We run a group of assay laboratories where technicians still fill microplates by hand. We want a benchtop pipetting gantry to do it; our own technicians will run and repair the machines.

1. Volume: 100 machines a year.
2. Six plates or racks on the deck at once, footprint to ANSI/SLAS 1-2004 (127.76 x 85.48 mm). Eight channels at 9 mm pitch must reach every well.
3. 5 to 200 µl per channel, by air displacement, with universal 200 µl tips up to 53 mm long. In our racks the tip tops stand 37 to 56 mm above the rack's seat. Pressing on takes 15 N a tip. The machine must also drop the tips.
4. The waste bin stands left of the deck. A few sites have another device on the right instead. Tips must get 40 mm past the deck's edge on the chosen side.
5. Any plate position must later take a shaker or cooler 100 mm tall, with its plate at the usual height. Two such devices need 24 V, 15 W in all, and data.
6. The head crosses from the first column to the last (455 mm) in 1.5 s.
7. Space, with everything that moves: 1,000 mm wide, 600 mm deep, 700 mm high. Mass without labware: 30 kg at most.
8. Supply: 24 V, 115 W, on a T-coded M12 lead. Host: RS-232, nine-pin. Our stop button has an RJ11 plug and must cut all drives. Nothing may drop when power goes.
9. The eight-channel head comes off without tools. Seals and nozzles can be renewed singly. The pipette's mount must also suit a plate gripper lifting 0.3 kg.
10. Surfaces are wiped daily with 70% ethanol.
11. Price aim: €12,000 each. The maker is a machining and sheet-metal shop with no budget for moulds or press tools, and two fitters for assembly.

---

**What six plates and eight tips ask**

With three plates across at 178 mm pitch, the outer columns lie 227.5 mm either side of the middle. The rows of plates are 152.4 mm apart. Pressing on eight tips takes 8 x 15 = 120 N. Over the front row that force acts 290 mm ahead of the beam: 120 x 0.290 = 35 N·m of roll on the X guide.

**Decisions**

1. **The plates stand still and an arm reaches over them from behind.** A moving deck under a fixed head would sweep 522 + 455 = 977 mm, which leaves 23 mm of the permitted width for a frame. A bridge on two rails would put a rail between technician and plates, and a second guide to align. One rear beam leaves the front open.

2. **The frame is 45 mm slotted aluminium profile.** It is sawn, drilled and bolted, so it needs no welding jig or machining afterwards; this serves the price. The base is 533 mm square and the deck is 6.35 mm plate. A deck twice as thick would add 3.6 kg and bring 27.9 kg to 31.5.

3. **The plates stand high, on nests that lift off.** Each nest top stands on four 92 mm standoffs, with its seat 112 mm above the deck. The nest drops over two deck pins, one in a round hole and one in a slot. Remove it and a 100 mm device fits. Locators leave 0.15 mm a side round the plate. The largest that the standard allows, 0.25 mm over, has 0.05 mm left in all, so the locators' tolerances must still be set within that. Windows in the tops and feet take 1.7 kg off the six nests; with whole plates the machine would weigh 29.6 kg. The labware stands on a rim at least 6.7 mm wide, and pressing on eight tips at one end bends the nest by less than 0.1 mm.

4. **The X block runs in line with the tips, not under the arm.** At the right stop the block's end is 1.1 mm inside the rail's end, while the arm overhangs the beam. A block under the arm's middle would lie 68 mm further right and cost that much reach: the tips would stop at 165 mm, short of 227.5. The guide is a 42 mm wide rail, chosen for the roll.

5. **The beam has two settings.** Travel is 572 mm. Flush right, the tips reach from -339 to +233 mm; moved 80 mm right, from -259 to +313. Both cover every well. One travel for both sides would need 80 mm more beam, rail and belt on every machine. Two stop pins fix the settings at installation.

6. **X and Y run on belts.** At 400 mm/s a screw of 10 mm lead turns at 2,400 rpm, too fast for a low-cost stepper on 24 V. A 21-tooth AT3 pulley moves 63 mm a turn and needs 381 rpm. The X belt is open and fixed to the beam, and the motor rides on the carriage. Its ten meshed teeth carry 167 N against the drive's 106 N peak. A bearing beyond each motor pulley shares the belt's pull with the motor.

7. **The pipette hangs beside the Z unit.** With tips it is 302 mm long, and the Z plate is 281 mm. Stacked over a seat 171 mm above the bench they make 754 mm before any travel. Side by side, the machine is 629 mm high. Z has a Tr8 x 2 screw; at about 30% efficiency it locks itself, so no brake is needed.

8. **One motor drives eight plungers.** A 3.5 mm plunger displaces 9.62 µl/mm. The 25 mm stroke gives 240 µl: 200 to dispense and 40 for air gap and blow-out. The screw's lead is 1 mm. Each plunger runs in its own O-ring and can shift 0.2 mm sideways to centre itself.

9. **Plunger overtravel strips the tips, in pairs.** Another 7 mm pushes a collar down. All eight at once would ask 8 x 16.5 + 18 for seals + 5 for springs = 155 N, over the drive's 140 N peak. Steps of 0.7 mm in the collar take one pair at a time: 33 + 18 + 5 = 56 N.

10. **Two thumb screws hold the head.** One draws it up against the body; the other grips the push rod. Slacken both and the head comes off. Under one plate lie eight separate cylinders, seals and glands.

**Force needed against force available**

| Axis | Needed | Running / peak | Speed |
|---|---|---|---|
| X | 30 N | 53 / 106 N | 400 mm/s |
| Y | 10 N | 25 / 44 N | 250 mm/s |
| Z | 120 N | 200 / 400 N | 50 mm/s |
| Plunger | 56 N | 80 / 140 N | 15 mm/s |

**Power, stop and cables**

All four axes use the same driver board, so one spare serves any of them. The X, Y and Z drivers shed 2.4 W each into the arm's spine or the Z plate: 2.4 x 12 K/W = 29 K above the metal. Flat cable carries 24 V and a serial bus through two chains, and a loop with an M8 plug goes on to the pipette. The RJ11 loop holds a relay and a transistor in series; an open loop cuts all drives.

**Making, at 100 a year without tooling**

- Profile: sawn, drilled, tapped.
- Carriages, brackets, nests and pipette body: milled from 6061, mostly stock plate; nests and pipette body are anodised against daily wiping.
- Tray, box and small guards: laser-cut 304, bent where needed. Covers: painted 0.91 mm steel. The arm cover is too deep to bend in one, so it is two pieces, welded.
- Standoffs, locators and plungers: turned 303; the plungers are ground. Cylinders and glands: turned acetal.
- Six pipette shells: printed PA12, since five or six moulds can't be paid for.
- Bought: guides, motors, belts, screws, bearings, chains, connectors, seals.

**Assembly**

1. Bolt the base, square the posts with their gussets, fit the deck.
2. Set the beam against a stop pin and clamp it; add rail, tray and connector box.
3. Set out the nests.
4. Build the carriage and arm, pushing the Y rail against datum pins, so that the fitters need no gauge for it. Mount it, tension the belts and lay the X chain.
5. Build the Z unit and pipette aside, and fit each on dowels; the Y chain goes in after the Z unit.
6. Connect the cables; close the covers.

For service, the box lid comes off with its board and sockets, and the pipette leaves the Z unit by four screws and one plug.

**Check against the brief**

- Six plates, every well: met in both beam settings. X needs 227.5 mm each way and reaches at least 233; Y needs 152.4 of its 203 mm forward.
- 200 µl: met, 240 µl of stroke. Accuracy at 5 µl: to be tested.
- Tip racks: met. The head can seat tips from 33 mm above the seat, and a fitted tip lifts to 82 mm.
- Dropping the tips: 56 N needed against 80 N by calculation; to be tested.
- Past the deck's edge: met, 72 mm left or 46 mm right.
- 100 mm devices: met, 112 mm, but each needs a 12 mm foot to bring its plate to the usual height, and holes for the deck pins, which stand up to 20 mm high. Two sockets carry the serial bus and share a 1 A fuse: 24 W.
- 455 mm in 1.5 s: 455/400 + 0.4/2 = 1.34 s by calculation. To be tested, because the motor generates 20 of the 24 V at full speed.
- Space: met without the hood (see weak spots), 875 x 533 x 629 mm; with it, still open. The width includes the cable chain, which swings 109 mm past the beam's right end.
- Mass: missed with the hood. Its front, top and two sides, 1.7 m² round the size above, weigh 6.1 kg in 3 mm polycarbonate (3.6 kg/m²): 27.9 + 6.1 = 34.0 kg. Hinges, switch and fixings come on top. At least another 4.0 kg must come off the frame, deck, nests or hood before the first machine is delivered; where is still to be worked out. The model below has neither the hood with its door switch nor this further saving.
- Supply: met, 3.8 A x 24 V = 91 W. Host and stop: met. Nothing drops: met, both upright axes have self-locking screws (about 30% efficient; the limit is 50%).
- Head without tools, single seals and nozzles: met. Gripper: the dowelled mount takes it, and 3 N is small beside 120 N; the gripper is still to be designed.
- Ethanol: to be tested on paint, bare aluminium, printed shells and the hood's polycarbonate.
- Price, and the two fitters' hours for 100 a year: not costed, which must be done before release. No piece needs a mould or press tool. Profile, belts, steppers, one driver type and printed shells serve it.

Weak spots, all still open:

- There is no guard round the work area, and Z can push with 400 N. Each site needs a risk assessment, and before release the machine must get a hood with a door switch in the stop loop, which also keeps hands out from the side of the bin or the neighbouring device. Still to be worked out are how its door opens within the permitted space, what the hood is fixed to, and how it closes round the bin or the device in both beam settings.
- The plunger has a home switch but no encoder, so a stall shows only at the next homing, after wrong volumes. It must get an encoder, or home after each transfer and flag the plate if steps were lost.
- The spine is an open plate. Pressing tips over the front row twists it: 3,600 N·mm x 243 / (26,000 x 20,500) = 0.0016 rad, or 0.5 mm at the nozzles, and up to 0.7 mm with its windows, which leave 46 of its 71 mm height over 134 mm. The nozzle's nose finds a tip 1.1 mm aside. The beam's own twist under the 35 N·m moves the nozzles fore and aft, at right angles to the spine's, and must still be added; if the resultant passes 1.1 mm, spine or beam must be stiffened.
- At the left end, 314 mm of chain hangs unsupported. This must be checked against its maker's free span, and a support added if it is longer.
- The blind threads in the nest tops leave a floor of 0.87 mm, so their drilling depth must be held closely.

design.py (build123d, millimetres) builds the pieces and their assembly, and ends with product, the parts list, where each made piece names the folder of its shop programs. Part 1 of 4:

FILE: design.py
"""Benchtop pipetting gantry: six raised nests, three positioning axes and an eight-channel air-displacement head."""

import math
from collections import defaultdict
from dataclasses import dataclass
from functools import cache

from build123d import *


UP, DOWN, RIGHT, LEFT, REAR, FRONT = (Vector(v) for v in ((0, 0, 1), (0, 0, -1), (1, 0, 0), (-1, 0, 0), (0, 1, 0), (0, -1, 0)))
CUT = Mode.SUBTRACT

# ---------------------------------------------------------------- stock and standards
T5, T6, T8, T10, T16 = 4.76, 6.35, 7.94, 9.53, 15.88  # inch plate
COVER, SHEET, BEND_R = 0.91, 1.21, 2  # painted covers, stainless sheet, their inside radius
PITCH = {2: 0.4, 2.5: 0.45, 3: 0.5, 4: 0.7, 5: 0.8, 6: 1, 8: 1.25}
CLEAR = {2: 2.4, 2.5: 2.9, 3: 3.4, 4: 4.5, 5: 5.5, 6: 6.6, 8: 9}
CAP_D = {2: 3.8, 2.5: 4.5, 3: 5.5, 4: 7, 5: 8.5, 6: 10, 8: 13}  # ISO 4762 heads
BORE_D = {2: 4.3, 2.5: 5, 3: 6, 4: 7.6, 5: 9.2, 8: 14}  # their counterbores
KEY = {2: 1.5, 2.5: 2, 3: 2.5, 4: 3, 5: 4, 6: 5, 8: 6}
STANDARD = {"Cap": "ISO4762", "Button": "ISO7380", "Flat": "ISO10642"}
PRESS, SLIP, LEAD_IN = 0.02, 0.03, 0.3  # reamed under a pin, reamed over it, chamfer at the mouth
DATUM_D = 3  # pins that rails and blocks are pushed against before their screws are tightened
INSERT_L = 4  # heat-set inserts in the printed pieces
POINT = 0.3  # a drill's point, in diameters
HOLES = []  # the holes cut so far, from which the shop's programs take their cycles


@dataclass
class Screws:
    """A pattern of like screws. at: on the outer face of the clamped piece, which looks toward way; grip: from there to the thread; sink: counterbore depth."""

    kind: str
    m: float
    length: float
    way: Vector
    at: list
    grip: float
    sink: float = 0

    def below(self, depth):
        return [Vector(p) - self.way * depth for p in self.at]

    @property
    def name(self):
        return f"{self.kind} screw M{self.m:g}x{self.length:g}"


def grid(xs, ys, zs):
    return [(x, y, z) for x in xs for y in ys for z in zs]


def both(half, middle=0):
    return (middle - half, middle + half)


def row(count, pitch, middle=0):
    return [middle + (k - (count - 1) / 2) * pitch for k in range(count)]


X_RANGE, Y_RANGE, Z_RANGE = (-296, 276), (-203, 33), (-83, 19)  # 572, 236 and 102
PLUNGER_RANGE, PLUNGER_HOME, EJECT = (-14, 19), 18, 7  # 25 of stroke under the home switch (240 microlitres), and 7 that strip the tips

# ---------------------------------------------------------------- frame: x from the base's middle, y from the beam's, z from the bench
P, HALF = 45, 22.5  # 45 mm profile with 10 mm slots
SLOT_W, SLOT_DEPTH, LIP, PROFILE_WALL, CORE_D = 10, 14.5, 4.5, 2, 6.8
BASE, DECK_DEPTH, CAP_T, CONNECTOR_T, FOOT_H = 533, 390, 4, 16, 8
BASE_FRONT = -DECK_DEPTH - HALF
SIDE_X = (BASE - P) / 2
SIDE_L, SIDE_Y = BASE - 2 * CAP_T, BASE_FRONT + BASE / 2
CROSS_L, CROSS_Y = BASE - 2 * P - 2 * CONNECTOR_T, (BASE_FRONT + HALF, -P)
RAIL_Z, DECK_Z = FOOT_H + HALF, FOOT_H + P
DECK_Y, DECK_TOP = BASE_FRONT + DECK_DEPTH / 2, DECK_Z + T6
POST_L, BEAM_L, BEAM_X = 337, 762, -111
BEAM_Z = DECK_Z + POST_L + HALF
# Flush with the right post, the beam serves every well of all six nests, and a waste bin beside the deck on the left.
# Only for a device that stands right of the deck is it set against its other stop pin, once, at installation.
BEAM_SHIFT, STOP_PIN_D = 80, 4
BARREL_D, BARREL_DROP, BOLT_D, BOLT_HEAD = 12, 20, 6.6, 10  # the connector's bore under the post's top, and its T-bolt
BOLT_REACH = SIDE_X + (BOLT_HEAD + STOP_PIN_D) / 2
BEAM_PINS = grid((BOLT_REACH - BEAM_X, -BOLT_REACH - BEAM_SHIFT - BEAM_X), [0], [SLOT_DEPTH - HALF])  # in the floor of the lower slot; they meet the T-bolts
BAR_W, BAR_T = 44.45, 11.112
BAR_TOP = BEAM_Z + HALF + BAR_T
FEET_Y = (BASE_FRONT + 60, 95)
GUSSET_W, GUSSET_T = 41, 5
GUSSETS = {"Gusset": (45, 27), "Foot gusset": (90, 65)}  # leg, and its screw from the corner
NOTCH_L, NOTCH_Y = 9, 13.5
CONNECTOR_SCREWS = Screws("Cap", 4, 16, RIGHT, grid([CONNECTOR_T], both(NOTCH_Y), [0]), CONNECTOR_T, NOTCH_L)
DECK_SCREWS = Screws("Flat", 6, 16, UP, grid(both(SIDE_X), (HALF - DECK_DEPTH / 2, -10, 155), [T6]) + grid([0], both(DECK_DEPTH / 2 - HALF), [T6]), T6)
DECK_MARKS = grid((-118, -99), [HALF - DECK_DEPTH / 2], [T6])  # two pins at the front edge
BAR_SCREWS = Screws("Flat", 6, 20, UP, grid(row(5, 160), [0], [BAR_T]), BAR_T)

# ---------------------------------------------------------------- nests, for ANSI/SLAS 1-2004 microplates
PLATE_L, PLATE_W, WELL, PLATE_PLAY = 127.76, 85.48, 9, 0.15
NEST_X, NEST_Y = row(3, 178), (-290.4, -138)
NEST_FOOT, NEST_TOP, NEST_CORNER = (166, 114), (160, 110), 5
FOOT_WINDOW, TOP_WINDOW, WINDOW_R = (68, 72), (112, 72), 8  # lightening; the labware stands on the rim round the upper one
PAD_D, PAD_H, PADS = 14, 4, grid(both(74), both(49), [0])
STANDOFF_D, STANDOFF_L, STANDOFF_STUD = 6.35, 92, 5.5
STANDOFFS = grid(both(42.5), both(50), [0])
STANDOFF_SCREWS = Screws("Flat", 4, 14, DOWN, STANDOFFS, T6)
DECK_PIN_D, DECK_PIN_X, DECK_PIN_L = 5, both(45), (26, 18)  # front row, rear row
PIN_PLAY, PIN_SLOT, PIN_FUNNEL = 0.1, 4, 12.7  # in the nest's foot: a slot for one pin, and a short land over a funnel for the other
LOCATOR_H, LOCATOR_SHANK = 7, (4, 7)
LARGE_D, SMALL_D = 10, 7
NEST_A, NEST_B = PLATE_L / 2 + PLATE_PLAY, PLATE_W / 2 + PLATE_PLAY
LARGE_AT = [(57, -NEST_B - LARGE_D / 2, T10), (NEST_A + LARGE_D / 2, -35, T10)]
SMALL_AT = grid([-NEST_A - SMALL_D / 2], both(35), [T10]) + grid(both(57), [NEST_B + SMALL_D / 2], [T10])

# ---------------------------------------------------------------- profile rails: rail width, height, hole pitch; block width, length, top, underside, hole pattern, thread
MGW15 = dict(w=42, h=9.5, pitch=40, rows=both(11.5), sink=4.5, bore=8, block=(60, 73.8), top=16, under=3.4, holes=(35, 45), m=4, deep=4.2, ends=7)
MGN12 = dict(w=12, h=8, pitch=25, rows=[0], sink=4.5, bore=6, block=(27, 45.4), top=13, under=3, holes=(20, 20), m=3, deep=3.5, ends=7)
MGN7 = dict(w=7, h=4.8, pitch=15, rows=[0], sink=2.3, bore=4.2, block=(17, 22.5), top=8, under=1.5, holes=(8, 12), m=2, deep=2, ends=4.5)
X_RAIL_L, Y_RAIL_L, Z_RAIL_L, P_RAIL_L = 760, 300, 150, 58
X_RAIL_SCREWS = Screws("Cap", 4, 12, UP, grid(row(19, MGW15["pitch"]), MGW15["rows"], [BAR_T + MGW15["h"]]), MGW15["h"], MGW15["sink"])

# ---------------------------------------------------------------- motors, belts and small bought parts
NEMA23 = dict(side=56.4, length=56, holes=47.14, pilot=(38.1, 1.6), shaft=(8, 25), flange=5, encoder=14)
NEMA17 = dict(side=42.3, length=40, holes=31, pilot=(22, 2), shaft=(5, 24), encoder=13)
NEMA11 = dict(side=28, length=40, holes=23, pilot=(22, 2), shaft=(4.76, 62))
# Belts: pitch, back, a tooth's height and its width at root and crest, the clamp's groove; their pulleys' teeth and outside radius.
AT3 = dict(name="AT3", pitch=3, back=0.8, tooth=1.1, root=2.3, crest=1.5, groove=2.3, teeth=21, r=9.82)  # on X: its cords bear 190 N, the ten teeth in mesh 167 N
GT2 = dict(name="GT2", pitch=2, back=0.63, tooth=0.75, root=1.1, crest=0.7, groove=1.2, teeth=32, r=9.93)  # on Y
BELT_W, PULLEY_HUB, WHEEL_FLANGE = 6, 18, 23
BELT_DROP, SPACER_L = 10.5, 7.5  # the belt's middle and the idler's bearings, under their plate
IDLER_POST = ((12, 5), (8, 7))  # diameter, and the height that it reaches
IDLER_D, IDLER_FLANGE, IDLER_H, IDLER_BORE, SPACER_D = 22, 25, 10, 8.6, (5, 3.2)  # an AT3 belt may run backwards over 20
SET_SCREW_Z, SHAFT_FLAT, FLAT_ENDS = 7, 0.5, (5, 4.5)  # the flat keeps so far from the motor's face and the shaft's end
SHAFT_PLAY = 0.02  # a motor's shaft slides into its pulley and bearing
B623, B625, B695, MR128 = (3, 10, 4, 5.2), (5, 16, 5, 8.5), (5, 13, 4, 7.6), (8, 12, 3.5, 9.2)  # bore, outside, width, inner ring
OUTBOARD_DROP, SEAT_FLOOR, SEAT_BORE = BELT_DROP + 5, 0.8, 11  # the bearing beyond each pulley: its top under the motor's plate, and its shoulder
KEEPER, KEEPER_T, KEEPER_HOLES = (16, 19), 1.9, both(6)
SENSOR_HOLES, SENSOR_TAB, FLAG_D = both(9.5), 2.5, 2.5  # the light crosses the slot 8.2 above the base
BUS_D, MOTOR_D, SIGNAL_D, RIBBON_T = 4.5, 3, 2, 1.5
GROMMET, BUSH, LEAD_HOLE_D = (14, 18), (9.6, 12), 9.5  # bore and hole: the bus' plug measures 13.6 across its corners, a home switch's 9
CLIP_WALL, CLIP_REACH = 1.2, 8  # P-clip
BUMPER_H, END_BUFFER = 3, (8, 16)  # on Z; on X and Y
DRIVER, DRIVER_HOLES, PCB, PILLAR = (64, 36), grid(both(28.5), both(14.5), [0]), 1.6, 5
DRIVER_PLUGS, SOCKET_H = {"in": (-27.5, 0), "out": (27.5, 0), "motor": (-13, 12.4), "encoder": (2, 13.5), "home": (15, 13.5)}, 7
DRIVER_CHIP, GAP_PAD = (-13, 0), (20, 16, 6)  # the pad lies under the power stage, squeezed to the pillars' height

# ---------------------------------------------------------------- X carriage and arm: x from the cover's inner left, y from the beam's middle, z from the block's top
CARRIAGE = Vector(-18, 0, BAR_TOP + MGW15["top"])
# What runs on the beam (block, idlers, stop and home switch) lies left of the cover, behind the pipette, so the arm can pass the beam's right end.
X_BLOCK_X, SADDLE_LEFT, X_WING_LEFT, X_WING_REAR = -27, -57, -91, 83  # the block is in line with the tips; the wing is the motor plate's
ARM_W, BULGE_W = 83, 93
ARM_FRONT, ARM_BOTTOM, ARM_TOP, ARM_SEAM, ARM_REAR = -361.5, 27, 167, 58, 99
SLOPE_Y, SLOPE_Z, SHOULDER_Z, SKIRT_Z, OVER_RAIL, SPLIT_X = 75, 110, (38, 50), -58, -5.5, 45
RETURN, SEAM_GAP = 8, 0.2
SADDLE_Y, HANGER_W, X_PLATE_FRONT = (-33, MGW15["block"][0] / 2), 78, 25  # the hanger bears on the block's side and squares the arm
X_PLATE_UNDER = BEAM_Z + BELT_DROP - CARRIAGE.Z  # the belt runs level with the beam's slot
X_PLATE_Z = X_PLATE_UNDER + T6
X_MOTOR, X_LEAD_HOLE = (32, 67), (-13, 50)
ANCHOR_Y, ANCHOR_L, ANCHOR_H, ANCHOR_T = HALF + SHEET, 36, 18, 10
X_BELT_Y = ANCHOR_Y + ANCHOR_T
X_TOOTHED = (-63, X_MOTOR[1], X_PLATE_UNDER)  # turns the belt's bight toward the motor
X_IDLERS = grid(both(IDLER_FLANGE / 2 + 1.5, X_TOOTHED[0]), [X_BELT_Y + AT3["back"] + IDLER_D / 2], [X_PLATE_UNDER])
BRIDGE_LEGS, BRIDGE_W, BRIDGE_H = (20, 29), 17, OUTBOARD_DROP + MR128[2] + SEAT_FLOOR  # legs: from the motor's axis
BRIDGE_LEG_W = 12  # a leg stands between the two runs of the belt
STOP_X, STOP_RIB, STOP_H, STOP_FOOT = (-76, -38), (26.5, 31.3), 15, (33.2, 4.5)  # foot: rear edge, height
ANCHOR_X = (CARRIAGE.X + STOP_X[0] + X_RANGE[0] - END_BUFFER[1], CARRIAGE.X + STOP_X[1] + X_RANGE[1] + END_BUFFER[1])  # their inner ends
ANCHOR_JAW, ANCHOR_TEETH, ANCHOR_SCREW, ANCHOR_BUFFER, BUFFER_STUD = 9, 6, 27, (0, 0, 4.3), 6
X_SENSOR, X_FLAG_L = (-29.5, 46, X_PLATE_UNDER), 29
CHAIN_Y, CHAIN_W, CHAIN_H, CHAIN_PITCH, CHAIN_WALL = 84, 16, 12, 17, 1.5
CHAIN_FIXED, CHAIN_MOVING, CHAIN_BEND = -200, 66, 214
LINTEL_Z = X_PLATE_Z + CHAIN_H + 2  # of the openings in both skirts
TRAY_DROP, TRAY_REAR, TRAY_WALL, TRAY_LIP, TRAY_NOTCH = 25.5, 100, 44, 13, (-200, -194)  # chain and lip lie 4 under the carriage's skirts
TRAY_Z = BEAM_Z - TRAY_DROP
X_CHAIN_R = (CARRIAGE.Z + X_PLATE_Z - TRAY_Z - SHEET) / 2
SPINE_NOSE, SPINE_BOTTOM, SPINE_TOP, SPINE_TAIL = -357, 29, 100, (24, 92, 40, 124)
RISER_TOP, Y_RAIL_Z, Y_RAIL_Y, STOP_Z = 70, 43, -200, 72
Y_RAIL_PINS = grid([0], both(125, Y_RAIL_Y), [Y_RAIL_Z - (MGN12["w"] + DATUM_D) / 2])
Y_MOTOR, Y_CENTRES = (2 * T10 + MGN12["top"] - GT2["r"], 0), 344  # one run of the belt lies on the Y carriage's face
Y_BELT_Z, Y_IDLER = SPINE_TOP - BELT_DROP, (Y_MOTOR[0], Y_MOTOR[1] - Y_CENTRES, SPINE_TOP)
X_DRIVER, Y_DRIVER = (T10, 57, 61), (T10, 57, 102)
Y_PLATE_T, Y_PLATE_REAR = 4, 22
BRACKET_W, BRACKET_LEG, BRACKET_H = 20, (22, 31), OUTBOARD_DROP + B695[2] + SEAT_FLOOR  # leg: right of the motor's axis, where its screws are reached from above
SHELF_X, SHELF_Y, SHELF_TOP = (0.5, 21.5), (-322, -52), SPINE_TOP + SHEET
Y_CHAIN_X, Y_CHAIN_R, Y_CHAIN_FIXED, Y_CHAIN_BEND = 13.2, 18, -68, -202.5
X_BLOCK_SCREWS = Screws("Cap", 4, 8, UP, grid(both(MGW15["holes"][0] / 2, X_BLOCK_X), both(MGW15["holes"][1] / 2), [T10]), T10, 5.6)
HANGER_SCREWS = Screws("Flat", 4, 16, REAR, grid((X_BLOCK_X, 14, 53), [SADDLE_Y[1] + T8], [4]), T8)
X_PLATE_SCREWS = Screws("Flat", 4, 16, DOWN, grid((-15, 12, 68), [SADDLE_Y[1] + T8 / 2], [X_PLATE_UNDER]), T6)
X_STOP_SCREWS = Screws("Flat", 3, 10, UP, grid(both(7, sum(STOP_X) / 2), [29.2], [X_PLATE_Z]), T6)
X_MOTOR_SCREWS = Screws("Cap", 4, 10, UP, grid(both(NEMA23["holes"] / 2, X_MOTOR[0]), both(NEMA23["holes"] / 2, X_MOTOR[1]), [X_PLATE_Z + NEMA23["flange"]]), NEMA23["flange"])
BRIDGE_SCREWS = Screws("Cap", 3, 20, DOWN, grid(both(sum(BRIDGE_LEGS) / 2, X_MOTOR[0]), [X_MOTOR[1]], [X_PLATE_UNDER - BRIDGE_H]), BRIDGE_H, 5.3)
RISER_SCREWS = Screws("Flat", 5, 20, DOWN, grid((22, 72), [0], [0]), T10)
SPINE_FOOT_SCREWS = Screws("Cap", 4, 16, DOWN, grid([T10 / 2], (-25, 18), [0]), T10, 4.4)  # sunk, over the block
SPINE_SCREWS = Screws("Flat", 5, 20, LEFT, grid([0], [0], (36, 60)), T10)
SPINE_DOWEL = [(T10, 0, 48)]
Y_RAIL_SCREWS = Screws("Cap", 3, 10, RIGHT, grid([T10 + MGN12["h"]], row(12, MGN12["pitch"], Y_RAIL_Y), [Y_RAIL_Z]), MGN12["h"], MGN12["sink"])
Y_MOTOR_SCREWS = Screws("Flat", 3, 8, DOWN, grid(both(NEMA17["holes"] / 2, Y_MOTOR[0]), both(NEMA17["holes"] / 2, Y_MOTOR[1]), [SPINE_TOP]), Y_PLATE_T)
Y_PLATE_SCREWS = Screws("Cap", 4, 14, UP, grid([T10 / 2], (-28, -42), [SPINE_TOP + Y_PLATE_T]), Y_PLATE_T)
BRACKET_SCREWS = Screws("Button", 3, 10, UP, grid([Y_MOTOR[0] + sum(BRACKET_LEG) / 2], both(5.5, Y_MOTOR[1]), [SPINE_TOP + Y_PLATE_T]), Y_PLATE_T)
SHELF_SCREWS = Screws("Button", 3, 6, UP, grid([T10 / 2], (SHELF_Y[0] + 5, SHELF_Y[1] - 5), [SHELF_TOP]), SHEET)
SHELF_CHAIN_SCREWS = Screws("Button", 3, 6, UP, [(Y_CHAIN_X, Y_CHAIN_FIXED - 5, SHELF_TOP + CHAIN_WALL)], CHAIN_WALL)
Y_IDLER_SCREWS = Screws("Cap", 4, 14, UP, grid([T10 / 2], (-348, -332), [SPINE_TOP + T6]), T6)
ARM_LEFT_SCREWS = Screws("Button", 3, 6, LEFT, grid([-COVER], (-337, -205, -69), [55]), COVER)
ARM_RIGHT_SCREWS = Screws("Button", 3, 6, RIGHT, [(ARM_W + COVER, 0, 64)], COVER)
SKIRT_LEFT_SCREWS = Screws("Button", 3, 6, LEFT, [(-COVER, -16, 20)], COVER)  # into the spine, over the saddle
SKIRT_RIGHT_SCREWS = Screws("Button", 3, 6, RIGHT, [(BULGE_W + COVER, -16, T10 / 2)], COVER)
SKIRT_REAR_SCREWS = [Screws("Button", 3, 6, REAR, [(x, ARM_REAR + COVER, X_PLATE_Z - T6 / 2)], COVER) for x in both(19, SPLIT_X)]
IDLER_GUARD_SCREWS = Screws("Button", 3, 6, REAR, grid(both(30, X_WING_LEFT / 2), [X_WING_REAR + SHEET], [X_PLATE_Z - T6 / 2]), SHEET)
CHAIN_SCREWS = Screws("Button", 3, 6, UP, [(CHAIN_MOVING + 5, CHAIN_Y, X_PLATE_Z + CHAIN_WALL)], CHAIN_WALL)
TRAY_CHAIN_SCREWS = Screws("Button", 3, 6, UP, [(CHAIN_FIXED + 5, CHAIN_Y, TRAY_Z + SHEET + CHAIN_WALL)], CHAIN_WALL)
TRAY_SCREWS = Screws("Button", 4, 10, REAR, grid((-470, -280, -70, 150), [HALF + SHEET], [BEAM_Z]), SHEET)
ACCESS_PORT, ACCESS_D = (35, 142), 26  # over the Y motor's leads

# ---------------------------------------------------------------- Y carriage and Z unit: x and y from the lead screw, z as on the X carriage
Z_UNIT = Vector(58.5, NEST_Y[1] + 21, 0)
Y_FACE = T10 + MGN12["top"] - Z_UNIT.X  # the Y block's top
Y_CAR_FRONT, Y_CAR_Z, Y_BLOCK_Y, Y_FLAG_Y, LUG = -24, (28.5, 78), 1, 4, (6, 24, 98.5)
Y_LAND, Y_NOTCH = Y_FACE + T10, (-4, 62)  # the front buffer reaches into the notch
Y_BLOCK_PINS = grid([Y_LAND], both(14, Y_BLOCK_Y), [Y_RAIL_Z + (MGN12["block"][0] + DATUM_D) / 2])
BACK_Y, BACK_X, BACK_Z, WING_X, WING_Z = 26, (-16.5, 18.5), (-135, 146), -37.5, (29, Y_CAR_Z[1])
BACK_REAR = BACK_Y + T8
CHAIN_ARM_X, CHAIN_ARM_Z = -55, both(5, SHELF_TOP + 2 * Y_CHAIN_R - 5)  # the Y chain's moving end lies on it
Y_CHAIN_MOVING = BACK_Y + T8 / 2 + 5
COVER_LUG = (-30, -6)  # under the two screws in the rear cover's side
Z_COVER_X, Z_COVER_FRONT, Z_COVER_Z = 18.5, -23, (-140, 28)
Z_RAIL_Z = BACK_Z[0] + Z_RAIL_L / 2
Z_RAIL_PINS = grid([(MGN12["w"] + DATUM_D) / 2], [BACK_REAR], both(60, Z_RAIL_Z))
SLIDE_X, SLIDE_FRONT, SLIDE_Z, SLIDE_LIP, TONGUE = 16.5, -21.5, (-49, -6), 2.5, (-55.5, -8, 0)
SLIDE_REAR, SLIDE_MID = BACK_Y - MGN12["top"], sum(SLIDE_Z) / 2
NUT_FLANGE, NUT_BODY, NUT_SINK, Z_FLAG_Y = (22, 3.5), (10.2, 11), 7, -19
HOUSING_X, HOUSING_FRONT, HOUSING_Z, HOUSING_BORE = 15, -11, SLIDE_Z[1] + Z_RANGE[1] + BUMPER_H, 13
BEARING_Z = HOUSING_Z + 3
BEARING_TOP = BEARING_Z + 2 * B625[2]
HOUSING_TOP = BEARING_TOP - 0.3  # the bearings stand proud, so that the retainer clamps them at their least width
RETAINER_T, COLLAR_D, COLLAR_L, COUPLING, SCREW_END, Z_PLATE_Z = 1.52, (7.6, 5.1), 2.5, (14, 22), -118, 66
LOCK_NUT_Z, SCREW_PEG = BEARING_TOP + COLLAR_L, (4, 8.5)  # above the lock nut's thread, a peg for the coupling
COUPLING_Z = LOCK_NUT_Z + 7
Z_BUMPER, Z_DRIVER, Z_LEAD_HOLE, Z_CLIP = (11.5, 9.5), (1, BACK_REAR, 112), (6, BACK_REAR, 50), (4, BACK_REAR, 35)
Y_STOP, Y_BUFFER_H = (12, 16, 22.5), MGN12["top"] + T10 / 2  # the buffers stand along the travel, in line with the Y carriage's plate
Y_STOPS = [(T10, Z_UNIT.Y + Y_NOTCH[0] + Y_RANGE[0] - END_BUFFER[1], STOP_Z), (T10, Z_UNIT.Y + BACK_REAR + Y_RANGE[1] + END_BUFFER[1], sum(WING_Z) / 2)]
Y_STOP_SCREWS = Screws("Flat", 3, 14, DOWN, grid([Y_STOP[0] / 2], both(4.5), [-T10]), T10)
Y_SENSOR = (T10, Z_UNIT.Y + Y_FLAG_Y + Y_RANGE[1], STOP_Z)
Z_SENSOR = (0, HOUSING_FRONT, (HOUSING_Z + HOUSING_TOP) / 2)
BLOCK_HOLES = MGN12["holes"][0] / 2
Y_BLOCK_SCREWS = Screws("Cap", 3, 8, RIGHT, grid([Y_LAND], both(BLOCK_HOLES, Y_BLOCK_Y), both(BLOCK_HOLES, Y_RAIL_Z)), T10, 4.7)
Y_KEEPER_SCREWS = Screws("Button", 3, 8, RIGHT, grid([Y_LAND + GT2["back"] + KEEPER_T], [(LUG[0] + LUG[1]) / 2], [Y_BELT_Z + z for z in KEEPER_HOLES]), KEEPER_T + GT2["back"])
UNIT_CHAIN_SCREWS = Screws("Button", 3, 6, UP, [(Y_CHAIN_X - Z_UNIT.X, Y_CHAIN_MOVING - 5, CHAIN_ARM_Z[1] + CHAIN_WALL)], CHAIN_WALL)
BACK_SCREWS = Screws("Cap", 4, 12, REAR, grid([Y_FACE + T10 / 2], [BACK_REAR], (43, 63.5)), T8, 4.2)
BACK_DOWELS = grid([Y_FACE + T10 / 2], [BACK_Y], both(20, sum(WING_Z) / 2))
Z_RAIL_SCREWS = Screws("Cap", 3, 10, FRONT, grid([0], [BACK_Y - MGN12["h"]], row(6, MGN12["pitch"], Z_RAIL_Z)), MGN12["h"], MGN12["sink"])
Z_FOOT_SCREWS = Screws("Flat", 3, 10, DOWN, grid(both(10), [BACK_Y + 3.5], [BACK_Z[0] - T5]), T5)
CLIP_SCREW = Screws("Button", 3, 8, REAR, [Vector(Z_CLIP) + REAR * (2 * CLIP_WALL)], 2 * CLIP_WALL)
SLIDE_SCREWS = Screws("Cap", 3, 25, FRONT, grid(both(BLOCK_HOLES), [SLIDE_FRONT], both(BLOCK_HOLES, SLIDE_MID)), SLIDE_REAR - SLIDE_FRONT, 12.7)
NUT_SCREWS = Screws("Cap", 3, 10, UP, grid([0], both(8), [SLIDE_Z[1] - NUT_SINK + NUT_FLANGE[1]]), NUT_FLANGE[1])
HOUSING_SCREWS = Screws("Flat", 4, 16, REAR, grid(both(9), [BACK_REAR], [Z_SENSOR[2]]), T8)
RETAINER_SCREWS = Screws("Button", 3, 6, UP, grid(both(11.5), [0], [BEARING_TOP + RETAINER_T]), BEARING_TOP + RETAINER_T - HOUSING_TOP)
Z_MOTOR_SCREWS = Screws("Flat", 3, 10, DOWN, grid(both(NEMA17["holes"] / 2), both(NEMA17["holes"] / 2), [Z_PLATE_Z]), T6)
Z_PLATE_SCREWS = Screws("Flat", 3, 14, REAR, grid(both(9), [BACK_REAR], [Z_PLATE_Z + T6 / 2]), T8)
Z_COVER_SCREWS = Screws("Button", 3, 6, RIGHT, grid([Z_COVER_X + COVER], [BACK_Y + T8 / 2], (-110, -10)), COVER)
Z_REAR_SCREWS = Screws("Button", 3, 6, REAR, grid([-9], [BACK_REAR + COVER], (-110, 5)), COVER)
Z_LEFT_SCREWS = Screws("Button", 2.5, 5, LEFT, grid([-Z_COVER_X - COVER], [BACK_Y + 2.5], both(7, sum(COVER_LUG) / 2)), COVER)
MOUNT_X, MOUNT_FRONT, MOUNT_STEP, MOUNT_RIB = (-55.5, -21.5), -18, (-40.5, -38, 5), (-27.5, -13, 2)  # step: to x, from z, depth; rib: from x, to z, height
ADAPTER_X, ADAPTER_Z, ADAPTER_T, ADAPTER_FRONT, ADAPTER_TONGUE = -66.5, (-48.5, -11.5), 6, -30, 9.5
ADAPTER_REAR = MOUNT_FRONT + MOUNT_STEP[2]
ADAPTER_SEAM, ADAPTER_NOTCHES = (-53, 0.5), (-65, (-43, -20), 2.2, 1)  # seam: x, height; notches: from x, z, width, depth
MOUNT_SCREWS = [Screws("Cap", m, length, FRONT, [(x, MOUNT_FRONT, z)], TONGUE[1] - MOUNT_FRONT, m) for m, length, x, z in ((5, 12, -33.5, -30), (4, 12, -49.5, -44))]
ADAPTER_SCREWS = Screws("Cap", 3, 10, FRONT, [(-45.5, ADAPTER_REAR - ADAPTER_TONGUE, -27)], ADAPTER_TONGUE, 4)
ADAPTER_REAR_SCREWS = Screws("Cap", 3, 16, REAR, grid([-51], [TONGUE[2]], row(3, 7, -24.5)), TONGUE[2] - ADAPTER_REAR, 3)
MOUNT_DOWEL, ADAPTER_DOWELS = [(-31, TONGUE[1], -14)], grid([-45.5], [ADAPTER_REAR], (-33, -15))
HEAD_SCREWS = Screws("Cap", 3, 10, RIGHT, grid([ADAPTER_X + ADAPTER_T], [-26], (-42, -20)), ADAPTER_T)
HEAD_DOWEL, THUMB_L = (ADAPTER_X, -20, -31), 10

# ---------------------------------------------------------------- pipette: from the middle of its motor's face
BODY_X, BODY_Y, BODY_TOP, BODY_BOTTOM = 17, (-18, 26), -T8, -94
CARRIER_X, CARRIER_Y, CARRIER_Z, CARRIER_LEG = 8.5, (-16, 6), (-48, -32), (-62, -43)
ROD_Y, ROD_D, ROD_STUD, ROD_RELIEF, ROD_SCREW_Z = -9, 4, 3.8, 0.9, -38
HEAD = Vector(ADAPTER_X - BODY_X, NEST_Y[1] - ROD_Y - Z_UNIT.Y, 23)
ROD_SOCKET, ROD_GROOVE, ROD_DRAW = 13, (2.4, 0.5), 0.2  # the 90 degree groove's root diameter and width, and how far it lies under the screw
CAVITY_X, CAVITY_REAR, CAVITY_Z, CORNER_R = 12.5, 18, (-82, CARRIER_Z[1] + PLUNGER_RANGE[1]), 4
P_RAIL_Z, P_BLOCK_Z, P_BLOCK_Y = -52.5, -55, CAVITY_REAR - MGN7["top"]
P_RAIL_PINS = grid([(MGN7["w"] + DATUM_D) / 2], [BODY_Y[1]], both(15, P_RAIL_Z))
FRONT_T, FRONT_TOP, WINDOW = 1.9, -8, (5.5, -57, -16)
FRONT_STRIP, REAR_STRIP, STRIP_T = (16, -76), (16, -85), 3.18  # width, and the top of its foot; the front plate's thickness there
CASE_X, CASE_Z, CASE_STEP, CASE_WALL, CAP_H, CAP_SEAM = -39.5, (-92, 30), (-35, 21), 2, 11, -19.5
LATCH_X, LATCH_Z, LATCH_Y, LATCH_THUMB = 28, (-116, -77), (-18, 14), (-2, -99)
LATCH_SEAT, LATCH_DRAW = 5, 0.3  # the yoke's 90 degree seat, and how far it lies under the screw
ROD_SCREW, LATCH_SCREW = dict(m=3, length=12, head=6, tip=0.6), dict(m=4, length=22, head=9, tip=1)  # knurled, with cone points
P_SENSOR, P_DRIVER, P_LEAD_HOLE, CASE_HOLE = (0, CAVITY_REAR, -20), (-BODY_X, 4, -50), (-BODY_X, 10.5, -19), (-29, BODY_Y[1], 12)
PLUG_ELBOW = (15, 16)  # the head's angled plug: out from the case, and down
P_MOTOR_SCREWS = Screws("Cap", 2.5, 8, DOWN, grid(both(NEMA11["holes"] / 2), both(NEMA11["holes"] / 2), [BODY_TOP]), T8, 3)
P_PLATE_SCREWS = Screws("Cap", 3, 10, UP, grid(both(6), [20], [0]), T8, 3.2)
P_PLATE_DOWELS = grid(both(14), [0], [BODY_TOP])
P_RAIL_SCREWS = Screws("Cap", 2, 6, FRONT, grid([0], [CAVITY_REAR - MGN7["h"]], row(4, MGN7["pitch"], P_RAIL_Z)), MGN7["h"], MGN7["sink"])
CARRIER_SCREWS = Screws("Cap", 2, 6, FRONT, grid(both(MGN7["holes"][1] / 2), [CARRIER_Y[1]], both(MGN7["holes"][0] / 2, P_BLOCK_Z)), P_BLOCK_Y - CARRIER_Y[1])
FRONT_SCREWS = [Screws("Button", 2.5, 5, FRONT, grid(both(14.3), [BODY_Y[0] - FRONT_T], [-13]), FRONT_T), Screws("Button", 2.5, 6, FRONT, [(0, BODY_Y[0] - STRIP_T, -90)], STRIP_T)]
REAR_SCREWS = Screws("Cap", 2.5, 6, REAR, grid(both(13), [BODY_Y[1] + FRONT_T], [-89.5]) + [(0, BODY_Y[1] + FRONT_T, -13)], FRONT_T)
LATCH_SCREWS = Screws("Cap", 3, 12, RIGHT, grid([LATCH_X], (-11, 7), [-87]), LATCH_X - BODY_X, 4)
CASE_SCREWS = Screws("Cap", 3, 10, LEFT, [(CASE_X, 21, -12.5), (CASE_X, 4, -87)], -BODY_X - CASE_X, 18)
CAP_SCREWS = Screws("Cap", 2.5, 12, UP, grid([CAP_SEAM], (-10, 17), [NEMA11["length"] + CAP_H]), CAP_H, 3)

# ---------------------------------------------------------------- eight-channel head: centred on the push rod, z as on the pipette
ON_ROD = Vector(0, ROD_Y, 0)
NECK_X, NECK_Y, YOKE_Y, YOKE_Z = 8.75, (-9, 23), 36, (-120, -114)
NECK_DOWELS, ROD_BUSH = [(5, -5.5, BODY_BOTTOM), (0, 19, BODY_BOTTOM)], (5.5, 6)
CHANNELS, TIE_L, SEAL_T = row(8, WELL), 40, 1.9
SEAL_TOP = YOKE_Z[0] - TIE_L
EJECTOR_SHOULDER, EJECTOR_HEAD, SPRING_SEAT, SPRING_BORE, SPRING = (3, 25), 2, 16.6, 5.4, dict(wire=0.4, outer=4.4, coils=11, free=20)
BLOCK_X, BLOCK_TOP, BLOCK_BOTTOM = 9.5, SEAL_TOP - SEAL_T, SEAL_TOP + EJECT - EJECTOR_HEAD - EJECTOR_SHOULDER[1]
SPRING_TOP = BLOCK_BOTTOM + EJECTOR_SHOULDER[1] - SPACER_L  # a spacer keeps each spring down in its bore
TIE_X = 5.8
TIES, EJECTORS = grid(both(TIE_X), both(3 * WELL), [SEAL_TOP]), [(TIE_X, 2 * WELL), (-TIE_X, -2 * WELL)]
HEAD_PINS, HEAD_PIN_L, HEAD_PIN_DEPTH = [(TIE_X, WELL), (-TIE_X, -WELL)], 50, 5  # they locate the yoke, and so the push rod's bushes, on the block
WAVE_D, WAVE_H, WAVE_BITE = (5.8, 4.6), 0.6, 0.2  # wave springs, 1.5 free: 6 N as fitted, where a seal drags with 2.3 N
PLUNGER_D, PLUNGER_L, PLUNGER_HEAD, PLUNGER_FLOAT = 3.5, 43, (6, 0.8), 0.2  # 9.62 microlitres a millimetre
KEEPER_Z = SEAL_TOP - PLUNGER_RANGE[0]
BAR_Z, BAR_X, BAR_Y, BAR_H, BAR_EAR = KEEPER_Z + SHEET + WAVE_H + PLUNGER_HEAD[1], 3, 35, 4, (3.6, 8.5, 7)  # ears: from x, to x, width
BORE, FLANGE = (3.8, 38.9), (7.8, 6)
SEAL_CORD, SEAL_ROOM, GLAND, GLAND_CONE = 1.5, 1.45, (5.95, 3.6, 2.5), 5.6  # 17% squeeze, 83% full; gland: outside, bore, length
SEAL_SEAT = (6, SEAL_ROOM + GLAND[2] + WAVE_H)
NOZZLE_D, TAPER, NOSE, NOZZLE_END, ORIFICE = 6, (5.5, 5.15, 7), (3.2, 3), -206, 1.2  # the taper takes 200 microlitre universal tips; the nose finds one that stands 1.1 aside
TIP_TOP, TIP_L = -197.5, 53
TIP_SEAT = TIP_TOP - NOZZLE_END - NOSE[1]
TIP_MOUTH = TAPER[1] + (TAPER[0] - TAPER[1]) * TIP_SEAT / TAPER[2]
SLEEVE_R, SLEEVE_WALL, SLEEVE_Z, SLEEVE_GABLE, COLLAR_BOTTOM = 12, 2, (-181, -110), 2.5, -196
LIP_TOP, LIP_STEP, LIP_RECESS = -192, 0.7, 7.6  # the collar meets each pair of tips a step later than the last
SEAL_SCREWS = Screws("Button", 2.5, 6, UP, grid(both(TIE_X), [0], [SEAL_TOP]), SEAL_T)
KEEPER_SCREWS = Screws("Button", 2.5, 5, DOWN, [(-x, y, KEEPER_Z) for x, y in EJECTORS], SHEET)
TIE_SCREWS = Screws("Cap", 2.5, 8, UP, [(x, y, YOKE_Z[1]) for x, y, _ in TIES], YOKE_Z[1] - YOKE_Z[0], 2.7)
SLEEVE_SCREWS = [Screws("Cap", 2, 6, way, grid(both(6.3), [way.Y * (YOKE_Y + 7)], [sum(YOKE_Z) / 2]), 7, 5) for way in (FRONT, REAR)]
GUARD_X, GUARD_TOP, GUARD_SEAM = (-17.5, 8.5), -108, 0.5
GUARD_SCREWS = Screws("Button", 3, 10, REAR, grid(both(4.5), [NECK_Y[1] + 4], [-101]), 4)

# ---------------------------------------------------------------- connector box: x from its middle, y from the post's rear face, z from its bottom
BOX = Vector(-260.5, HALF, 152)
BOX_X, BOX_DEPTH, BOX_H, BOX_FLANGE = 53.5, 60, TRAY_Z - 0.5 - BOX.Z, 28
TRAY_HOLE = (BOX.X - BEAM_SHIFT / 2, 66)  # stays over the box wherever the beam is set
M12_AT, JACK_AT, DSUB_AT, ROCKER_AT = grid(row(3, 33), [BOX_DEPTH], [32]), (17, BOX_DEPTH, 62), (-22.5, BOX_DEPTH, 62), (0, BOX_DEPTH, 83)
ROCKER_CUT, JACK_CUT, DSUB_CUT, DSUB_POSTS = (19.2, 13), (20, 16.5), (19.6, 11), both(12.5)  # DE-9: posts 25 apart
JACK_X, JACK_W, JACK_DEPTH, JACK_CATCH = (-4.8, 2), 9.8, 12, (-6.4, -1)  # the RJ11 opening, on its side
MAIN, MAIN_Z, MAIN_HOLES, MAIN_PILLAR = (98, 94), 51, grid(both(45), both(43), [0]), 45
MAIN_PLUGS = {"power": (33, -30), "aux 1": (0, -30), "aux 2": (-33, -30), "serial": (24, 8), "stop": (-24, 8), "switch": (2, 38), "trunk": (28, 38)}
LID_BOARD_SCREWS = Screws("Button", 3, 8, REAR, [(x, BOX_DEPTH, MAIN_Z + z) for x, z, _ in MAIN_HOLES], SHEET)
LID_SCREWS = [Screws("Button", 3, 6, way, grid([way.X * BOX_X], [20], (25, 205)), SHEET) for way in (LEFT, RIGHT)]
BOX_SCREWS = Screws("Button", 4, 10, REAR, grid([-SIDE_X - BOX.X], [SHEET], (120, 205)), SHEET)
EARTH_STUD = (-29.5, 0, 208)


# ================================================================ features
def facing(way, points, along=None):
    return [Location(Plane(Vector(p), x_dir=along, z_dir=way)) for p in points]


def outline(plane, *corners):
    """A sketch through corners (u, v), or (u, v, radius)."""
    with BuildSketch() as sketch:
        Polygon(*[c[:2] for c in corners], align=None)
        for u, v, radius in (c for c in corners if len(c) == 3):
            fillet(sketch.vertices().sort_by_distance((u, v, 0))[0], radius)
    return plane * sketch.sketch


def panel(plane, us, vs, radius=None):
    """A rectangle between two values on each axis."""
    return outline(plane, *[(us[i], vs[j], radius)[:3 if radius else 2] for i, j in ((0, 0), (1, 0), (1, 1), (0, 1))])


def folded(plane, t, *corners):
    """The section of a bent sheet: corners run along one face, the metal lies to their right."""
    points = [Vector(*c) for c in corners]
    ways = [(b - a).normalized() for a, b in zip(points, points[1:])]
    near, far = [], []
    for p, a, b in zip(points, ways[:1] + ways, ways + ways[-1:]):
        q, turn = p + (a + b).cross(UP) * (t / (1 + a.dot(b))), a.cross(b).Z
        radii = [()] * 2 if abs(turn) < 1e-6 else [(BEND_R,), (BEND_R + t,)][::1 if turn > 0 else -1]
        near.append((p.X, p.Y, *radii[0]))
        far.append((q.X, q.Y, *radii[1]))
    return outline(plane, *near, *far[::-1])


def across(x):
    return Plane.YZ.offset(x)


def upright(y):
    return Plane.XZ.offset(-y)


def level(z):
    return Plane.XY.offset(z)


def block(xs, ys, zs, mode=Mode.ADD):
    with Locations((min(xs), min(ys), min(zs))):
        Box(*(max(v) - min(v) for v in (xs, ys, zs)), align=Align.MIN, mode=mode)


@cache
def turned(*steps):
    """A solid of revolution about z through (diameter, z)."""
    with BuildPart() as solid:
        revolve(outline(Plane.XZ, *[(d / 2, z) for d, z in steps]), Axis.Z)
    return solid.part


def rod(d, z0, z1, bore=0):
    return turned((bore, z0), (d, z0), (d, z1), (bore, z1))


def place(shape, way, points, mode=Mode.ADD, along=None):
    with Locations(*facing(way, points, along)):
        add(shape, mode=mode)


def hole(way, points, steps, **cycle):
    """Holes through steps of (diameter, depth), in a face that looks toward way."""
    end = [(0, steps[-1][1])] if steps[-1][0] else []
    place(turned(*[(d, -depth) for d, depth in [(0, 0), *steps, *end]]), way, points, CUT)
    HOLES.extend(dict(at=Vector(p), way=way, **cycle) for p in points)


def drill(way, points, d, depth, blind=False):
    hole(way, points, [(d, 0), (d, depth)] + blind * [(0, depth + POINT * d)], d=d, depth=depth, blind=blind)


def ream(way, points, d, depth, blind=False):
    """For a pin, with a lead-in. A blind hole is drilled on past the reamer."""
    pilot, end = round(d - 0.14, 1), depth + 0.7 * blind
    hole(way, points, [(d + 2 * LEAD_IN, 0), (d, LEAD_IN), (d, depth)] + blind * [(pilot, depth), (pilot, end), (0, end + POINT * pilot)], d=pilot, depth=end, blind=blind, ream=(d, depth))


def tap(way, points, m, depth, blind=False):
    """A blind thread is tapped 1.5 pitches past depth and drilled 1.6 pitches past that."""
    core, thread = round(m - PITCH[m] + 0.001, 2 if m < 3 else 1), depth + 1.5 * PITCH[m] * blind
    end = thread + 1.6 * PITCH[m] * blind
    hole(way, points, [(m, 0), (m, thread)] + blind * [(core, thread), (core, end), (0, end + POINT * core)], d=core, depth=end, blind=blind, tap=(m, thread))


def counterbore(way, points, d, depth, bore, sink):
    hole(way, points, [(bore, 0), (bore, sink), (d, sink), (d, depth)], d=d, depth=depth, blind=False, bore=(bore, sink))


def bearing_seat(at, d, deep, bore, height):
    """Bored from above to a shoulder, with a lead-in."""
    hole(UP, [at], [(d + 2 * LEAD_IN, 0), (d, LEAD_IN), (d, deep), (bore, deep), (bore, height)], d=bore, depth=height, blind=False, bore=(round(d) - 0.5, deep), seat=(d, deep))


def clearance(screws, depth=None):
    """The holes of a pattern in the piece that it clamps."""
    d, depth, head = CLEAR[screws.m], depth or screws.grip, 2.24 * screws.m
    if screws.kind == "Flat":
        hole(screws.way, screws.at, [(head, 0), (d, (head - d) / 2), (d, depth)], d=d, depth=depth, blind=False, cone=head)
    elif screws.sink:
        counterbore(screws.way, screws.at, d, depth, BORE_D[screws.m], screws.sink)
    else:
        drill(screws.way, screws.at, d, depth)


def threads(screws, through=None, shift=(0, 0, 0)):
    """The holes of a pattern in the piece that it screws into."""
    tap(screws.way, [p - Vector(shift) for p in screws.below(screws.grip)], screws.m, through or screws.length + screws.sink - screws.grip, not through)


def pattern(where, points):
    return [(where * Pos(p)).position for p in points]


def moved(screws, where):
    return Screws(screws.kind, screws.m, screws.length, Plane(where * facing(screws.way, [(0, 0, 0)])[0]).z_dir, pattern(where, screws.at), screws.grip, screws.sink)


def sensor_screws(where):
    return Screws("Button", 3, 6, Plane(where).z_dir, pattern(where, grid(SENSOR_HOLES, [0], [SENSOR_TAB])), SENSOR_TAB)


Y_STOPS_AT = [facing(RIGHT, [at], along)[0] for at, along in zip(Y_STOPS, (FRONT, REAR))]
X_SENSOR_AT, Y_SENSOR_AT, Z_SENSOR_AT, P_SENSOR_AT = (facing(way, [at], along)[0] for way, at, along in ((DOWN, X_SENSOR, REAR), (RIGHT, Y_SENSOR, UP), (FRONT, Z_SENSOR, RIGHT), (FRONT, P_SENSOR, RIGHT)))
X_DRIVER_AT, Y_DRIVER_AT, Z_DRIVER_AT, P_DRIVER_AT = (facing(way, [at], along)[0] for way, at, along in ((RIGHT, X_DRIVER, FRONT), (RIGHT, Y_DRIVER, REAR), (REAR, Z_DRIVER, DOWN), (LEFT, P_DRIVER, DOWN)))


# ================================================================ frame
def profile_section(closed_front=False):
    """45 x 45 slotted profile with an M8 core and four corner chambers."""
    floor, inner = HALF - SLOT_DEPTH, HALF - PROFILE_WALL
    side = [(6.4, floor), (12, 13.6), (12, inner), (7, inner), (7, HALF - LIP), (SLOT_W / 2, HALF - LIP), (SLOT_W / 2, HALF)]
    slots = [outline(Plane.XY.rotated((0, 0, angle)), *s, *[(-u, v) for u, v in s[::-1]]) for angle in (0, 90, 180, 270) for s in [side[:3] if closed_front and angle == 90 else side]]
    with BuildSketch() as section:
        RectangleRounded(P, P, 3)
        add(slots, mode=CUT)
        Circle(CORE_D / 2, mode=CUT)
        with GridLocations(34.5, 34.5, 2, 2):
            RectangleRounded(6.5, 6.5, 1.5, mode=CUT)
    return section.sketch

def make_side_rail():
    with BuildPart() as part:
        extrude(upright(-SIDE_L / 2) * profile_section(), SIDE_L, dir=REAR)
        for way in (LEFT, RIGHT):  # bored from both sides, so that one rail serves left and right
            counterbore(way, [way * HALF + REAR * (y - SIDE_Y) for y in CROSS_Y], CLEAR[8], HALF, BORE_D[8], SLOT_DEPTH)
        counterbore(DOWN, [(0, -SIDE_Y, -HALF)], CLEAR[8], P - SLOT_DEPTH, BORE_D[8], SLOT_DEPTH)  # for the post
    return part.part


def make_cross_rail():
    with BuildPart() as part:
        extrude(across(-CROSS_L / 2) * profile_section(), CROSS_L, dir=RIGHT)
        for way in (LEFT, RIGHT):
            tap(way, [way * (CROSS_L / 2)], 8, 20, blind=True)
    return part.part


def make_post():
    with BuildPart() as part:
        extrude(level(-POST_L / 2) * profile_section(), POST_L, dir=UP)
        tap(DOWN, [DOWN * (POST_L / 2)], 8, 20, blind=True)
        drill(LEFT, [(-HALF, 0, POST_L / 2 - BARREL_DROP)], BARREL_D, P - SLOT_DEPTH)  # for the quick connector
    return part.part


def make_beam():
    with BuildPart() as part:
        extrude(across(-BEAM_L / 2) * profile_section(closed_front=True), BEAM_L, dir=RIGHT)
        ream(DOWN, BEAM_PINS, STOP_PIN_D - PRESS, HALF - SLOT_DEPTH)
    return part.part


def make_connector():
    with BuildPart() as part:
        extrude(panel(Plane.YZ, both(HALF), both(HALF), 3), CONNECTOR_T, dir=RIGHT)
        for y in both(NOTCH_Y + 5):  # notches for the screw heads, in line with the rail's slots
            extrude(panel(across(CONNECTOR_T), both(9.5, y), both(4.5), 4), NOTCH_L, dir=LEFT, mode=CUT)
        drill(RIGHT, CONNECTOR_SCREWS.below(NOTCH_L), CLEAR[4], CONNECTOR_T - NOTCH_L)
        drill(RIGHT, [(CONNECTOR_T, 0, 0)], CLEAR[8], CONNECTOR_T)
    return part.part


def make_deck():
    with BuildPart() as part:
        extrude(panel(Plane.XY, both(BASE / 2), both(DECK_DEPTH / 2), 1), T6, dir=UP)
        clearance(DECK_SCREWS)
        ream(UP, [(x + dx, y - DECK_Y, T6) for x in NEST_X for y in NEST_Y for dx in DECK_PIN_X], DECK_PIN_D - PRESS, T6)
        ream(UP, DECK_MARKS, 4 - PRESS, T6)
    return part.part


def make_rail_bar():
    with BuildPart() as part:
        block(both(BEAM_L / 2), both(BAR_W / 2), (0, BAR_T))
        clearance(BAR_SCREWS)
        threads(X_RAIL_SCREWS, through=BAR_T)
    return part.part


def belt_grooves(belt, where, count):
    """Grooves for the belt's teeth, across a jaw: where's x runs along the belt, its z out of the jaw."""
    with Locations(*[where * Pos(x, 0, 0) for x in row(count, belt["pitch"])]):
        Box(belt["groove"], BELT_W + 2, 2 * belt["tooth"] + 0.1, mode=CUT)


def make_belt_anchor():
    """Holds one end of the X belt, and the buffer that ends the travel, in line with its screw. The left one slides to tension the belt."""
    with BuildPart() as part:
        extrude(panel(Plane.XY, (0, ANCHOR_L), both(ANCHOR_H / 2), 1), ANCHOR_T, dir=UP)
        belt_grooves(AT3, Pos(ANCHOR_JAW, 0, ANCHOR_T), ANCHOR_TEETH)
        tap(UP, grid([ANCHOR_JAW], KEEPER_HOLES, [ANCHOR_T]), 3, ANCHOR_T)
        drill(UP, [(ANCHOR_SCREW, 0, ANCHOR_T)], CLEAR[6], ANCHOR_T)
        tap(LEFT, [ANCHOR_BUFFER], 4, BUFFER_STUD, blind=True)
    return part.part


def make_belt_keeper():
    with BuildPart() as part:
        extrude(panel(Plane.XY, both(KEEPER[0] / 2), both(KEEPER[1] / 2), 1.5), KEEPER_T, dir=UP)
        drill(UP, grid([0], KEEPER_HOLES, [KEEPER_T]), CLEAR[3], KEEPER_T)
    return part.part


def make_home_flag():
    """Under the right anchor's screw; its blade enters the X home switch"""
    reach, leg = X_SENSOR[1] - X_BELT_Y - SHEET / 2, -7.5
    with BuildPart() as part:
        extrude(folded(level(-5.5), SHEET, (leg - X_FLAG_L, reach + SHEET), (leg, reach + SHEET), (leg, SHEET), (7, SHEET)), 11, dir=UP)
        drill(REAR, [(0, SHEET, 0)], CLEAR[6], SHEET)
    return part.part


TRAY_AT = Vector(BEAM_X, HALF, TRAY_Z)


def make_tray():
    depth = TRAY_REAR - HALF - SHEET
    with BuildPart() as part:
        extrude(folded(across(-BEAM_L / 2), SHEET, (SHEET, TRAY_WALL), (SHEET, SHEET), (depth, SHEET), (depth, TRAY_LIP)), BEAM_L, dir=RIGHT)
        block([x - BEAM_X for x in TRAY_NOTCH], (depth - 2 * BEND_R, depth + SHEET), (0, TRAY_LIP), CUT)
        drill(REAR, [Vector(p) - TRAY_AT for p in TRAY_SCREWS.at], CLEAR[4], SHEET)
        with BuildSketch(upright(0)):  # a slot for the left belt anchor and a hole for the right one
            with Locations((ANCHOR_X[0] - ANCHOR_SCREW - BEAM_X, TRAY_DROP)):
                SlotCenterToCenter(6, CLEAR[6])
            with Locations((ANCHOR_X[1] + ANCHOR_SCREW - BEAM_X, TRAY_DROP)):
                Circle(CLEAR[6] / 2)
        extrude(amount=SHEET, dir=REAR, mode=CUT)
        drill(UP, [(TRAY_HOLE[0] - BEAM_X, TRAY_HOLE[1] - HALF, SHEET)], GROMMET[1], SHEET)
        drill(UP, [p - TRAY_AT for p in TRAY_CHAIN_SCREWS.below(CHAIN_WALL)], 4.2, SHEET)  # for a clinch nut
    return part.part


def make_box():
    inner = BOX_X - 2 * SHEET
    with BuildPart() as part:
        extrude(folded(level(BEND_R + 2 * SHEET), SHEET, (-inner, BOX_FLANGE), (-inner, SHEET), (inner, SHEET), (inner, BOX_FLANGE)), BOX_H - BEND_R - 2 * SHEET, dir=UP)
        extrude(folded(across(BEND_R - inner), SHEET, (SHEET, 10), (SHEET, SHEET), (BOX_DEPTH - SHEET - SEAM_GAP, SHEET)), 2 * (inner - BEND_R), dir=RIGHT)
        clearance(BOX_SCREWS)
        drill(FRONT, [EARTH_STUD], 3, SHEET)
        for screws in LID_SCREWS:
            drill(screws.way, screws.below(SHEET), 4.2, SHEET)  # for clinch nuts
    return part.part


def make_box_lid():
    x, y = BOX_X - SHEET, BOX_DEPTH - SHEET
    with BuildPart() as part:
        extrude(folded(Plane.XY, SHEET, (x, 0), (x, y), (-x, y), (-x, 0)), BOX_H, dir=UP)
        for (u, _, v), (w, h) in ((ROCKER_AT, ROCKER_CUT), (JACK_AT, JACK_CUT), (DSUB_AT, DSUB_CUT)):
            extrude(panel(upright(BOX_DEPTH), both(w / 2, u), both(h / 2, v), 0.5), SHEET, dir=FRONT, mode=CUT)
        drill(REAR, M12_AT, 12.2, SHEET)
        drill(REAR, [Vector(DSUB_AT) + RIGHT * u for u in DSUB_POSTS], 3.2, SHEET)
        for screws in (LID_BOARD_SCREWS, *LID_SCREWS):
            clearance(screws)
    return part.part


# ================================================================ nests
def make_nest_foot():
    d, (round_x, slot_x) = DECK_PIN_D + PIN_PLAY, DECK_PIN_X
    with BuildPart() as part:
        extrude(panel(Plane.XY, both(NEST_FOOT[0] / 2), both(NEST_FOOT[1] / 2), 2), T6, dir=UP)
        extrude(panel(Plane.XY, both(FOOT_WINDOW[0] / 2), both(FOOT_WINDOW[1] / 2), WINDOW_R), T6, dir=UP, mode=CUT)
        clearance(STANDOFF_SCREWS)
        tap(DOWN, PADS, 3, T6)
        hole(DOWN, [(round_x, 0, 0)], [(PIN_FUNNEL, 0), (d, (PIN_FUNNEL - d) / 2), (d, T6)], d=DECK_PIN_D, depth=T6, blind=False, ream=(d, T6), cone=PIN_FUNNEL)
        with BuildSketch():
            with Locations((slot_x, 0)):
                SlotCenterToCenter(PIN_SLOT, d)
        extrude(amount=T6, mode=CUT)
    return part.part


def make_nest_top():
    with BuildPart() as part:
        block(both(NEST_TOP[0] / 2), both(NEST_TOP[1] / 2), (0, T10))
        chamfer(part.edges().filter_by(Axis.Z), NEST_CORNER)
        extrude(panel(Plane.XY, both(TOP_WINDOW[0] / 2), both(TOP_WINDOW[1] / 2), WINDOW_R), T10, dir=UP, mode=CUT)
        ream(UP, LARGE_AT + SMALL_AT, LOCATOR_SHANK[0] - PRESS, T10)
        tap(DOWN, STANDOFFS, 4, STANDOFF_STUD, blind=True)
    return part.part


def stud(m, z, length, relief=1.3):
    """The outline of a threaded end above z, with its relief and chamfer."""
    root = m - 1.3 * PITCH[m]
    return [(root, z), (root, z + relief), (m, z + relief), (m, z + length - 0.5), (m - 1, z + length), (0, z + length)]


def make_standoff():
    with BuildPart() as part:
        add(turned((0, 0), (STANDOFF_D - 0.6, 0), (STANDOFF_D, 0.3), (STANDOFF_D, STANDOFF_L - 0.3), (STANDOFF_D - 0.6, STANDOFF_L), *stud(4, STANDOFF_L, STANDOFF_STUD)))
        tap(DOWN, [(0, 0, 0)], 4, STANDOFF_SCREWS.length - T6, blind=True)
    return part.part


def locator(d):
    """A pin whose rounded cone leads the plate in."""
    shank, length = LOCATOR_SHANK
    with BuildPart() as part:
        revolve(outline(Plane.XZ, (0, -length), (shank / 2 - 0.3, -length), (shank / 2, 0.8 - length), (shank / 2, 0), (d / 2, 0), (d / 2, 2.5), (d / 2 - 1.5, LOCATOR_H, 1.5), (0, LOCATOR_H)), Axis.Z)
    return part.part


def make_large_locator():
    return locator(LARGE_D)


def make_small_locator():
    return locator(SMALL_D)


# ================================================================ X carriage and arm
def make_saddle():
    """Over the block it is as wide as that; a ramp leads the left skirt onto its front."""
    front, rear = SADDLE_Y
    with BuildPart() as part:
        extrude(outline(Plane.XY, (SADDLE_LEFT, -rear, 3), (-10, -rear, 7), (0, front, 3), (BULGE_W, front, 3), (BULGE_W, rear), (SADDLE_LEFT, rear)), T10, dir=UP)
        for screws in (X_BLOCK_SCREWS, RISER_SCREWS, SPINE_FOOT_SCREWS):
            clearance(screws)
        for screws in (HANGER_SCREWS, SKIRT_RIGHT_SCREWS):
            threads(screws)
    return part.part


def make_hanger():
    with BuildPart() as part:
        extrude(panel(upright(SADDLE_Y[1]), (SADDLE_LEFT, HANGER_W), (X_PLATE_Z, T10 + 1)), T8, dir=REAR)
        clearance(HANGER_SCREWS)
        threads(X_PLATE_SCREWS)
    return part.part


def pilot(motor, at, way, depth):
    """The bore that centres a motor."""
    d = motor["pilot"][0] + 0.1
    place(turned((0, 0), (d + 2 * LEAD_IN, 0), (d, -LEAD_IN), (d, -depth), (0, -depth)), way, [at], CUT)


def make_x_motor_plate():
    """Its wing reaches out through the left skirt, and carries the idlers, the stop and the home switch."""
    with BuildPart() as part:
        extrude(outline(level(X_PLATE_UNDER), (X_WING_LEFT, X_PLATE_FRONT, 3), (BULGE_W, X_PLATE_FRONT), (BULGE_W, ARM_REAR, 3), (0, ARM_REAR, 3), (0, X_WING_REAR, 7), (X_WING_LEFT, X_WING_REAR, 3)), T6, dir=UP)
        pilot(NEMA23, (*X_MOTOR, X_PLATE_Z), UP, T6)
        clearance(X_PLATE_SCREWS)
        clearance(X_STOP_SCREWS)
        for screws in (X_MOTOR_SCREWS, BRIDGE_SCREWS, CHAIN_SCREWS, sensor_screws(X_SENSOR_AT)):
            threads(screws, through=T6)
        tap(DOWN, [*X_IDLERS, X_TOOTHED], 3, T6)
        drill(UP, [(*X_LEAD_HOLE, X_PLATE_Z)], BUSH[1], T6)  # for the home switch's lead
        for screws in (*SKIRT_REAR_SCREWS, IDLER_GUARD_SCREWS):
            threads(screws)
    return part.part
